We keep hearing from lake-dock owners that the worst moment of a day out is the step between dock and boat. There is nothing to hold, especially for older people. I want a dock handle kit: a tall grab handle that bolts to the side of the dock, with a handhold across the top that reaches out over the water. The top should stand at least 900 mm above the deck, set anywhere from there down to within 50 mm of the deck. Reach at least 250 mm out from the dock's face, but no more than 75 mm in over the deck, where people walk. It has to take 200 lbf (890 N) at the end of the handhold, downward or level in any of the four directions, without breaking or slipping.

The dock gives you a flat frame face 200 mm high below deck level. Installers supply their own 3/8 in bolts. Count on 1.4 m from deck to lake bed. Owners will take the handle off for winter with one ordinary spanner and leave the mounting behind, and that mounting can't stand out more than 80 mm or hulls will catch it. The whole kit should weigh under 4.5 kg. It lives in sun, rain, grit and frost, gets held by wet hands, and shouldn't rattle or have sharp ends.

We expect about 2,000 kits a year, priced in the middle of the market, so sensible cost matters but it mustn't feel flimsy. We're an ordinary metal fabricator: machining, sheet work, welding, sawing and assembly here, with outside suppliers for castings, forgings, extrusions, plastics, coatings and standard hardware.

---

**What a 200 lbf pull does to a tall handle**

The level pull governs. With the handhold about a metre above its support, 890 N makes roughly 900 N m at the dock. A downward push at the end of the handhold makes only about a quarter of that, but it tries to slide the handle down. A sideways pull there also tries to twist it. The support must therefore resist bending, twist and sliding, yet release with one spanner.

**A square post in a short sleeve**

The layout is a post standing in a sleeve on a bolted plate, with the handhold fixed across its top. Lowering the post through the sleeve sets the height, and lifting it out clears the dock for winter.

A round post would be simpler to guide, but it loses on twist. A sideways pull 241 mm from the axis makes 215 N m. A screw pressing a 2 in round tube with 3.5 kN resists only about 2 × 0.2 × 3,500 × 0.0254 = 36 N m. A square post is held by its shape.

A cross pin through a row of holes would not slip, but it needs clearance, so it rattles, and it can be dropped in the lake. It also sets the height only in steps. I choose a clamp screw and accept that it needs retightening.

**Sizing the post**

At a 900 mm lever the moment is 801 N m. A 1.5 in square tube with a 1/8 in wall would see about 168 MPa and bend 34 mm. A 2 in tube with a 5/32 in wall sees about 81 MPa and bends 12 mm. People grab suddenly, so I take the 2 in tube.

The post is 1,219 mm long. With 25 mm showing below the sleeve, the pull acts 1,067 mm above the sleeve: 890 × 1.0668 = 949 N m. Over a section modulus of about 9,900 mm³ that is 96 MPa, against a yield of about 240 MPa for aluminium 6061-T6. The line cut round the post at the sleeve's top leaves about 9,250 mm³ there, which makes it 103 MPa.

Steel loses on mass. Even with 2 mm walls and a post cut to the least height allowed, post and grip would weigh about 3.9 kg, and the aluminium bracket adds 0.9 kg. The aluminium post weighs 2.3 kg and needs no coating.

**Reaching over the water, landing on the plate**

The grip is a 2 x 1 in ribbed tube, 330 mm long, with its ends 241 and 89 mm from the post's axis. Over its caps it reaches 281 mm from the dock's face and 55 mm in over the deck. The short arm lets the grip land on the plate's top edge at its lowest setting. It is long enough for its soft cap to start 4 mm beyond the plate, so metal lands on metal.

A downward push at the tip gives 890 × 0.216 = 192 N m at the post's face, or about 60 MPa in the grip. Welding softens the alloy there to a yield of roughly 105 MPa.

**Clamping without rattle**

The sleeve guides the post over 152.4 mm. Its ends react the moment as a couple, 949 / 0.1524 = 6.2 kN, plus the pull itself at the top. Half the length would double that force.

The bore is 51.56 mm for a 50.8 mm post, which leaves 0.76 mm of play across the screw and 0.68 mm along it, for grit and extrusion tolerance. A screw against a flat wall would take up play in one direction only. The far wall therefore ends in two 25° slopes, and the screw wedges the post's rounded corners into them, which centres it in the other direction too.

The screw is a 1/2-13 x 1 in stainless hex head. An eighth of a turn past seating takes about 9 N m beyond the drag of its locking patch and gives about 3.5 kN. The post's wall springs under the tip and keeps the load on. Friction acts at the tip and on both slopes, about 2.1 times the screw force in all: at a coefficient of 0.2, 2.1 × 0.2 × 3,500 = 1.5 kN along the post.

The sleeve's 4.7 mm wall holds little more than two threads, so a 9.5 mm boss is welded outside it. The head stands 10.5 mm clear of the boss and never seats, so all its force reaches the post. One turn backs the tip off 1.95 mm, clear of the bore.

The screw sits on the side of the sleeve, along the dock. On the front it would stand 95 mm off the dock's face; on the side, the bracket stands out 67 mm.

**Making 2,000 a year**

Post, grip and sleeve are extrusions, sawn to length. A saw set to depth also scores a line across each face of the post, 2 mm wide and 0.3 mm deep, and a brush takes off the burr. The post alone uses about 2.4 km of section a year, and the dies give ribs, grooves and slopes at no extra operation. Stock 2.5 in tube with a 1/4 in wall has a 50.8 mm bore, which leaves the post no play, so the sleeve gets its own die.

The plate is laser cut from 1/4 in sheet. The boss is turned from 1 in bar. All are 6061-T6 in mill finish, so they weld together readily. The end caps are moulded in soft TPE, with draft and a vent in the end wall.

Screw and rivets are bought. A large-flange aluminium blind rivet holds each cap from below, and its 15.9 mm flange spreads the load on the soft wall.

**Order of assembly**

1. Weld the boss to the sleeve, located by a pin, then the sleeve to the plate along both rear corners.
2. Tap boss and sleeve wall in one pass, so the thread runs true through both. Push a broach through the bore to size it and remove the burr.
3. Weld the grip to the post and let it cool before fitting caps, as one cap starts only 16 mm from the post. Rivet the caps.
4. At the dock, bolt on the bracket with the plate's top edge 5 mm above the deck, because cap and rivet hang 3.3 mm below the grip. Lower the post in, then fit the screw with anti-seize paste, since stainless in wet aluminium can seize.

**Check against the brief**

- Height: met. With the plate set as above, the top of the grip reaches about 1,059 mm (at least 900) and comes down to 32 mm over the caps (at most 50), with any setting between. The collar asked for below will stand 12 mm above the plate and meet the grip's 3 mm weld, which makes the lowest setting about 47 mm.
- Reach: met, 281 mm out (at least 250) and 55 mm in (at most 75).
- Frame face and bolts: met. The plate is 178 mm high, for a 200 mm face, with six 10.3 mm holes for 3/8 in bolts.
- Mounting's stand-out: met, 67 mm of the 80 allowed.
- Depth: met. At the lowest setting the post's foot is about 1,214 mm below the deck, and the lake bed 1,400 mm.
- Mass: met, about 3.7 kg without dock bolts, under the 4.5 kg limit.
- 890 N: missed. Post and grip pass in bending by the sums above; their weld, which has yet to be worked out for 215 N m, the clamp and the bracket are not proven. I expect local yielding at the sleeve's ends, the weld ends and beside the boss in a hard level pull. The clamp may settle to an estimated 2.5 kN, which still holds 2.1 × 0.2 × 2,500 = 1.05 kN. It must be retightened after first use and after any hard pull. That is thin for someone stepping aboard: before release, the post must get a 25 mm tall collar that rests on the sleeve, with a clamp screw of its own, which adds 2 × 0.2 × 3,500 = 1.4 kN and lies outside the play that slackens the first. The sleeve needs a thicker wall and heavier welds, to be worked out so that the bracket no longer yields; its front and rear walls share the 13 mm of stand-out that is left, and sleeve and collar the 0.8 kg. The collar's wall has to be worked out too: 25 mm of the present sleeve, taken as a beam fixed at both ends, would see about 270 MPa under a 3.5 kN screw. That screw also presses the post where it bends most, so its hold there needs a trial.
- Rattle: to be tested; the slopes should remove it while the screw is tight.
- Removal: met, with one 3/4 in spanner; the bracket stays.
- Weather: to be tested. Post and sleeve drain below. About 3 mm of water can lie in the grip under the vents, with room above it to freeze.
- Wet hands and sharp ends: ribs and soft caps are provided; wet hold is to be tested.
- Cost: not costed. Parts, dies and labour must be priced for 2,000 kits a year, collar included, before release.

Nothing stops the post being clamped too high. The instructions must say that its foot always shows below the sleeve. Since not everyone reads them, a line is cut round the post 178 mm above its foot. It stays in sight above the sleeve until 25 mm of the post shows below. The model doesn't yet have the collar or its clamp screw, and it still has the sleeve's 4.7 mm wall and the lighter welds. When the collar comes, the line must move up by the collar's height.

design.py (build123d, millimetres) builds the pieces and their assembly, and ends with product, the parts list, where each made piece names the folder of its shop programs. Its other words: bodies: what moves as one, the first standing still; joins: how the copies of a body hold; joints: a tree, each at 0 in the pose drawn; after: joints that move first; holds_by: the pair that keeps a setting, or hand, or load; stops: copies that meet at the end of a range; order: each copy with the way it comes from, and how far; show: about six seconds of the product at work; stands: false if it is held, hung or bolted down; mounted: what a wall, door or bench holds; set: formed after fitting; comes_out: pulls right out; carries: the load of its use; yearly: how many are made in a year; spec: the ratings, loads, sizes and flows of such a product.

FILE: design.py
"""Dock handle: a T-shaped grab post that slides in a bolt-on bracket and is clamped by one screw."""
from math import cos, radians, sin, tan

from build123d import *

INCH = 25.4

# Post
POST_W = 2 * INCH
POST_L = 48 * INCH
POST_R = INCH / 4
POST_WALL = 5 / 32 * INCH  # springs under the screw's tip, on any of the four faces, and keeps the clamp tight
GROOVES = 3  # on each of two opposite faces
GROOVE_PITCH = INCH / 2
GROOVE_D = 1.6
MARK_W = 2  # line round the post, which shows above the sleeve while the post is too high
MARK_D = 0.3

# Grip
GRIP_W = 2 * INCH
GRIP_H = 1 * INCH  # over the ribs
GRIP_L = 13 * INCH
GRIP_R = INCH / 8
GRIP_WALL = INCH / 8
GRIP_INNER_R = 0.8
SHORT_ARM = 3.5 * INCH  # from the post's axis
RIBS = 5
RIB_PITCH = 3 / 8 * INCH
RIB_W = 5
RIB_H = 1

# End cap, for 1 x 2 in tube
CAP_L = 2 * INCH
CAP_WALL = 1.6
CAP_END = 3
CAP_R = 3
CAP_DRAFT = 0.5  # degrees, to leave the mould
VENT_D = INCH / 2
VENT_X = -INCH / 2

# Blind rivet 3/16 in, large flange, under each cap
RIVET_D = 4.8
RIVET_HOLE = 4.9
RIVET_FLANGE = 5 / 8 * INCH
RIVET_RIM = 0.7
RIVET_CROWN = 2
RIVET_BULB = 7
MANDREL_D = 2.95
RIVET_INSET = 30  # from the end of the tube
RIVET_SQUEEZE = 0.3  # the flange presses into the soft cap

# Sleeve
SLEEVE_BORE = 2.03 * INCH  # takes the post as extruded, 50.5 to 51.1, with 1.05 to 0.3 of play along the screw
SLEEVE_WALL = 0.185 * INCH
SLEEVE_W = SLEEVE_BORE + 2 * SLEEVE_WALL
SLEEVE_R = 3 / 8 * INCH
BORE_R = 7 / 32 * INCH  # under the post's least radius, so that the corners stay clear
# The far wall ends in two slopes. The screw wedges the post into this vee, which takes up the play along the grip too
VEE_W = 5.5  # of each slope
VEE_SLOPE = radians(25)  # from the far wall
SLEEVE_L = 6 * INCH
POST_BELOW = 1 * INCH  # how far the post stands out under the sleeve

# Plate
PLATE_W = 6 * INCH
PLATE_H = 7 * INCH
PLATE_T = INCH / 4
PLATE_R = 3 / 8 * INCH
BOLT_HOLE = 13 / 32 * INCH  # clearance for the dock's 3/8 in bolts
BOLT_SPAN = 4.25 * INCH
BOLT_ROWS = (1 * INCH, 3 * INCH, 6 * INCH)  # above the lower edge

# Boss
BOSS_D = 1 * INCH
BOSS_H = 3 / 8 * INCH
BOSS_CHAMFER = 0.6
MOUTH_D = 13.5  # countersink that starts the thread

# Hex cap screw 1/2-13 UNC x 1 in, ASME B18.2.1; boss and sleeve wall are tapped to suit
THREAD_D = INCH / 2
THREAD_PITCH = INCH / 13
SCREW_L = 1 * INCH
HEAD_AF = 3 / 4 * INCH
HEAD_H = 5 / 16 * INCH
TIP_CHAMFER = 1.2

# Places: the sleeve's axis is the z axis, and the screw holds the post in the vee
CORNER_INSET = (SLEEVE_BORE - POST_W) / 2 + POST_R  # from a wall of the bore to the centre of the post's corner
POST_X = (POST_R + (VEE_W - CORNER_INSET) * sin(VEE_SLOPE)) / cos(VEE_SLOPE) - CORNER_INSET
SCREW_Z = POST_BELOW + SLEEVE_L / 2
MARK_Z = POST_BELOW + SLEEVE_L  # upper edge of the post's line, level with the sleeve's top at the highest setting
SCREW_TIP_X = POST_X + POST_W / 2
PLATE_Z = SCREW_Z - PLATE_H / 2
GRIP_Y = SHORT_ARM - GRIP_L / 2
RIVET_Y = GRIP_L / 2 - RIVET_INSET
CAP_DEPTH = CAP_L - CAP_END
RIVET_GRIP = GRIP_WALL + CAP_WALL - RIVET_SQUEEZE
BOLT_POINTS = [(side * BOLT_SPAN / 2, row) for side in (-1, 1) for row in BOLT_ROWS]


def make_post():
    bore = POST_W - 2 * POST_WALL
    with BuildPart() as post:
        with BuildSketch():
            RectangleRounded(POST_W, POST_W, POST_R)
            RectangleRounded(bore, bore, POST_R - POST_WALL, mode=Mode.SUBTRACT)
            with GridLocations(POST_W, GROOVE_PITCH, 2, GROOVES):
                Circle(GROOVE_D / 2, mode=Mode.SUBTRACT)
        extrude(amount=POST_L)
        with BuildSketch(Plane.XY.offset(MARK_Z)):
            Rectangle(POST_W + 2, POST_W + 2)
            Rectangle(POST_W - 2 * MARK_D, POST_W - 2 * MARK_D, mode=Mode.SUBTRACT)
        extrude(amount=-MARK_W, mode=Mode.SUBTRACT)
    return post.part


def make_grip():
    """Lies along y, with the middle of its underside at the origin."""
    tube_h = GRIP_H - RIB_H
    rib_r = RIB_H / 2 + RIB_W**2 / (8 * RIB_H)
    with BuildPart() as grip:
        with BuildSketch(Plane.XZ):
            with Locations((0, GRIP_H - rib_r)), GridLocations(RIB_PITCH, 0, RIBS, 1):
                Circle(rib_r)
            with Locations((0, tube_h / 2)):
                RectangleRounded(GRIP_W, tube_h, GRIP_R)
                RectangleRounded(GRIP_W - 2 * GRIP_WALL, tube_h - 2 * GRIP_WALL, GRIP_INNER_R, mode=Mode.SUBTRACT)
        extrude(amount=GRIP_L / 2, both=True)
        with GridLocations(0, 2 * RIVET_Y, 1, 2):
            Hole(RIVET_HOLE / 2, GRIP_WALL + 1)
    return grip.part


def cap_hollow():
    """The tube's size at the mouth, and narrower further in, so that the soft cap grips."""
    with BuildPart() as hollow:
        with BuildSketch():
            RectangleRounded(GRIP_W, GRIP_H, CAP_R - CAP_WALL)
        extrude(amount=CAP_DEPTH, taper=CAP_DRAFT)
    return hollow.part


def make_end_cap():
    """Its mouth lies on z = 0, its closed end is up, and the rivet comes from -y."""
    with BuildPart() as cap:
        with BuildSketch():
            Rectangle(GRIP_W + 2 * CAP_WALL, GRIP_H + 2 * CAP_WALL)
        extrude(amount=CAP_L, taper=CAP_DRAFT)
        fillet(cap.edges().filter_by_position(Axis.Z, 1, CAP_L), CAP_R)
        add(cap_hollow(), mode=Mode.SUBTRACT)
        with Locations((VENT_X, 0, CAP_L)):
            Hole(VENT_D / 2, CAP_END)
        with BuildSketch(Plane.XZ):
            with Locations((0, CAP_DEPTH - RIVET_INSET)):
                Circle(RIVET_HOLE / 2)
        extrude(amount=GRIP_H, mode=Mode.SUBTRACT)
    return cap.part


def make_sleeve():
    half = SLEEVE_BORE / 2
    with BuildPart() as sleeve:
        with BuildSketch():
            RectangleRounded(SLEEVE_W, SLEEVE_W, SLEEVE_R)
        extrude(amount=SLEEVE_L / 2, both=True)
        with BuildSketch() as bore:
            Polygon((-half, 0), (half, 0), (half, half), (VEE_W * tan(VEE_SLOPE) - half, half), (-half, half - VEE_W), align=None)
            mirror(about=Plane.XZ)
            fillet(bore.vertices(), BORE_R)
        extrude(amount=SLEEVE_L / 2, both=True, mode=Mode.SUBTRACT)
        with Locations(Plane.YZ.offset(SLEEVE_W / 2)):
            Hole(THREAD_D / 2, SLEEVE_WALL + 1)  # tapped in line with the boss after welding
    return sleeve.part


def make_plate():
    with BuildPart() as plate:
        with BuildSketch():
            RectangleRounded(PLATE_W, PLATE_H, PLATE_R, align=(Align.CENTER, Align.MIN))
            with Locations(BOLT_POINTS):
                Circle(BOLT_HOLE / 2, mode=Mode.SUBTRACT)
        extrude(amount=PLATE_T)
    return plate.part


def make_boss():
    with BuildPart() as boss:
        with BuildSketch():
            Circle(BOSS_D / 2)
        extrude(amount=BOSS_H)
        chamfer(boss.edges().sort_by(Axis.Z)[-1], BOSS_CHAMFER)
        with Locations((0, 0, BOSS_H)):
            CounterSinkHole(THREAD_D / 2, MOUTH_D / 2, counter_sink_angle=90)
    return boss.part


def make_clamp_screw():
    with BuildPart() as screw:
        with BuildSketch():
            RegularPolygon(HEAD_AF / 2, 6, major_radius=False)
        extrude(amount=HEAD_H)
        with BuildSketch(Plane.XY.offset(HEAD_H)):
            Circle(HEAD_AF / 2)
        extrude(amount=-HEAD_H, taper=-60, mode=Mode.INTERSECT)  # 30 degree chamfer on the corners
        with BuildSketch():
            Circle(THREAD_D / 2)
        extrude(amount=-SCREW_L)
        chamfer(screw.edges().sort_by(Axis.Z)[0], TIP_CHAMFER)
    return screw.part


def make_rivet():
    """As set: the flange bears on z = 0, and the blind end is swollen behind the stack."""
    bore, shank, flange = MANDREL_D / 2, RIVET_D / 2, RIVET_FLANGE / 2
    tail = -RIVET_GRIP - RIVET_D
    with BuildPart() as rivet:
        with BuildSketch(Plane.XZ):
            with BuildLine():
                Polyline((flange, RIVET_RIM), (flange, 0), (shank, 0), (shank, -RIVET_GRIP))
                Spline((shank, -RIVET_GRIP), (RIVET_BULB / 2, -RIVET_GRIP - 0.4 * RIVET_D), (shank, tail), tangents=((1, 0), (-0.2, -1)))
                Polyline((shank, tail), (0, tail), (0, 0), (bore, 0), (bore, RIVET_CROWN))  # one solid with the mandrel's stump
                TangentArc((bore, RIVET_CROWN), (flange, RIVET_RIM), tangent=(1, 0))
            make_face()
        revolve(axis=Axis.Z)
    return rivet.part


if __name__ == "__main__":
    cap, rivet = make_end_cap(), make_rivet()
    grip_place = Pos(POST_X, GRIP_Y, POST_L)
    grip_ends = [grip_place * Rot(Z=turn) for turn in (0, 180)]
    cap_place = Location((0, CAP_DEPTH - GRIP_L / 2, GRIP_H / 2), (90, 0, 0))
    rivet_place = Location((0, -RIVET_Y, GRIP_WALL - RIVET_GRIP), (180, 0, 0))
    assembly = Compound(children=[
        Location((0, SLEEVE_W / 2 + PLATE_T, PLATE_Z), (90, 0, 0)) * make_plate(),  # Plate-1
        Location((0, 0, SCREW_Z)) * make_sleeve(),  # Sleeve-1
        Location((SLEEVE_W / 2, 0, SCREW_Z), (0, 90, 0)) * make_boss(),  # Boss-1
        Location((SCREW_TIP_X + SCREW_L, 0, SCREW_Z), (0, 90, 0)) * make_clamp_screw(),  # Clamp screw-1
        Location((POST_X, 0, 0)) * make_post(),  # Post-1
        grip_place * make_grip(),  # Grip-1
        *[end * cap_place * cap for end in grip_ends],  # End cap
        *[end * rivet_place * rivet for end in grip_ends],  # Rivet
    ])

LOWEST = PLATE_Z + PLATE_H - POST_L  # the grip lands on the plate's top edge
LIFT_OUT = POST_BELOW + SLEEVE_L
SCREW_OUT = 360 * (SLEEVE_W / 2 + BOSS_H - SCREW_TIP_X) / THREAD_PITCH
HAND = [POST_X, SHORT_ARM - GRIP_L, POST_L + GRIP_H]  # at the end of the long arm
# 200 lbf, downward or level, without fracture or slip of the clamp. In a hard level pull the screw gives by half
# the play, and the sleeve's two ends then carry the post; the smallest post is left with 2.5 kN of clamp force
HAND_LOAD = 890
ALLOY = "aluminium 6061-T6"  # in mill finish; bracket and handle are used as welded

product = {
    "name": "Dock handle kit",
    "yearly": 2000,
    "pieces": {
        "Plate": {"folder": "plate", "material": ALLOY, "finish": "aluminium"},
        "Sleeve": {"folder": "sleeve", "material": ALLOY, "finish": "aluminium"},
        "Boss": {"folder": "boss", "material": ALLOY, "finish": "aluminium"},
        "Post": {"folder": "post", "material": ALLOY, "finish": "aluminium"},
        "Grip": {"folder": "grip", "material": ALLOY, "finish": "aluminium"},
        "End cap": {"folder": "end_cap", "material": "TPE", "finish": "light grey plastic"},
        # Fitted with anti-seize paste; the patch keeps it from shaking loose on a moving dock
        "Clamp screw": {"bought": "hex head cap screw 1/2-13 UNC x 1 in, 18-8 stainless, ASME B18.2.1, with nylon locking patch",
                        "material": "stainless steel 304", "finish": "stainless steel",
                        "threads": [{"male": True, "d": THREAD_D, "pitch": THREAD_PITCH, "from": [0, 0, 0], "to": [0, 0, -SCREW_L]}]},
        "Rivet": {"bought": "blind rivet 4.8 x 10 (3/16 x 3/8 in), large flange, all aluminium, grip 4 to 6",
                  "material": "aluminium AlMg3.5", "finish": "aluminium", "set": True},
    },
    "bodies": {
        "bracket": ["Plate-1", "Sleeve-1", "Boss-1"],
        "handle": ["Post-1", "Grip-1", "End cap-1", "End cap-2", "Rivet-1", "Rivet-2"],
        "screw": ["Clamp screw-1"],
    },
    "joins": [
        ["Boss-1", "Sleeve-1", "weld"],  # MIG, 5356 filler, 5 mm fillet round the base
        ["Sleeve-1", "Plate-1", "weld"],  # MIG, 5356 filler, full length of both rear corners
        ["Grip-1", "Post-1", "weld"],  # MIG, 5356 filler, 3 mm all round
        ["Rivet-1", "Grip-1", "stake"],  # swollen by its mandrel behind cap and tube
        ["Rivet-2", "Grip-1", "stake"],  # likewise
    ],
    "joints": [
        # At 0 it is tightened an eighth of a turn past the seating of the post (9 N m beyond the patch's drag), and presses with 3.5 kN
        {"name": "clamp", "type": "screw", "on": "bracket", "moves": "screw", "at": [SCREW_TIP_X, 0, SCREW_Z], "axis": [1, 0, 0],
         "pitch": THREAD_PITCH, "range": [0, SCREW_OUT], "comes_out": True},
        # While the screw is slack a hand carries the handle
        {"name": "height", "type": "slide", "on": "bracket", "moves": "handle", "at": [POST_X, 0, SCREW_Z], "axis": [0, 0, 1],
         "range": [LOWEST, LIFT_OUT], "comes_out": True, "after": {"clamp": 360}, "holds_by": ["Clamp screw-1", "Post-1"]},
    ],
    "stops": [
        {"joint": "clamp", "at": 0, "between": ["Clamp screw-1", "Post-1"]},
        {"joint": "height", "at": LOWEST, "between": ["Grip-1", "Plate-1"]},
    ],
    "order": [
        {"put": ["Sleeve-1"]},
        {"put": ["Boss-1"], "from": [1, 0, 0], "travel": 20},
        {"put": ["Plate-1"], "from": [0, 1, 0], "travel": 20},
        # Here the welded bracket is tapped, and a broach pushed through the sleeve sizes its bore and takes off the burr
        {"group": "handle", "steps": [
            {"put": ["Post-1"]},
            {"put": ["Grip-1"], "from": [0, 0, 1], "travel": 20},
            {"put": ["End cap-1"], "from": [0, -1, 0], "travel": 60},
            {"put": ["End cap-2"], "from": [0, 1, 0], "travel": 60},
            {"put": ["Rivet-1", "Rivet-2"], "from": [0, 0, -1], "travel": 20},
        ]},
        {"put": ["@handle"], "from": [0, 0, 1], "travel": 200},
        {"put": ["Clamp screw-1"], "from": [1, 0, 0], "travel": 30},
    ],
    "show": [
        {"move": {"clamp": 720}, "seconds": 0.8},  # slacken
        {"move": {"height": -500}, "seconds": 1.2},  # lower the grip
        {"move": {"clamp": 0}, "seconds": 0.7},  # clamp it there
        {"move": {"clamp": 720}, "seconds": 0.7},
        {"move": {"height": LIFT_OUT}, "seconds": 1.4},  # lift out
        {"move": {"height": 0}, "seconds": 0.7},
        {"move": {"clamp": 0}, "seconds": 0.8},
    ],
    "carries": [{"on": ["Grip-1"], "newtons": HAND_LOAD}],
    "spec": {
        "grams": 3700,
        "loads": [{"on": "Grip-1", "newtons": HAND_LOAD, "way": way, "at": HAND}
                  for way in ([0, 0, -1], [0, -1, 0], [0, 1, 0], [1, 0, 0], [-1, 0, 0])],
    },
    "stands": False,
    "mounted": ["Plate-1"],  # by six 3/8 in bolts with washers, which are not in the kit
}
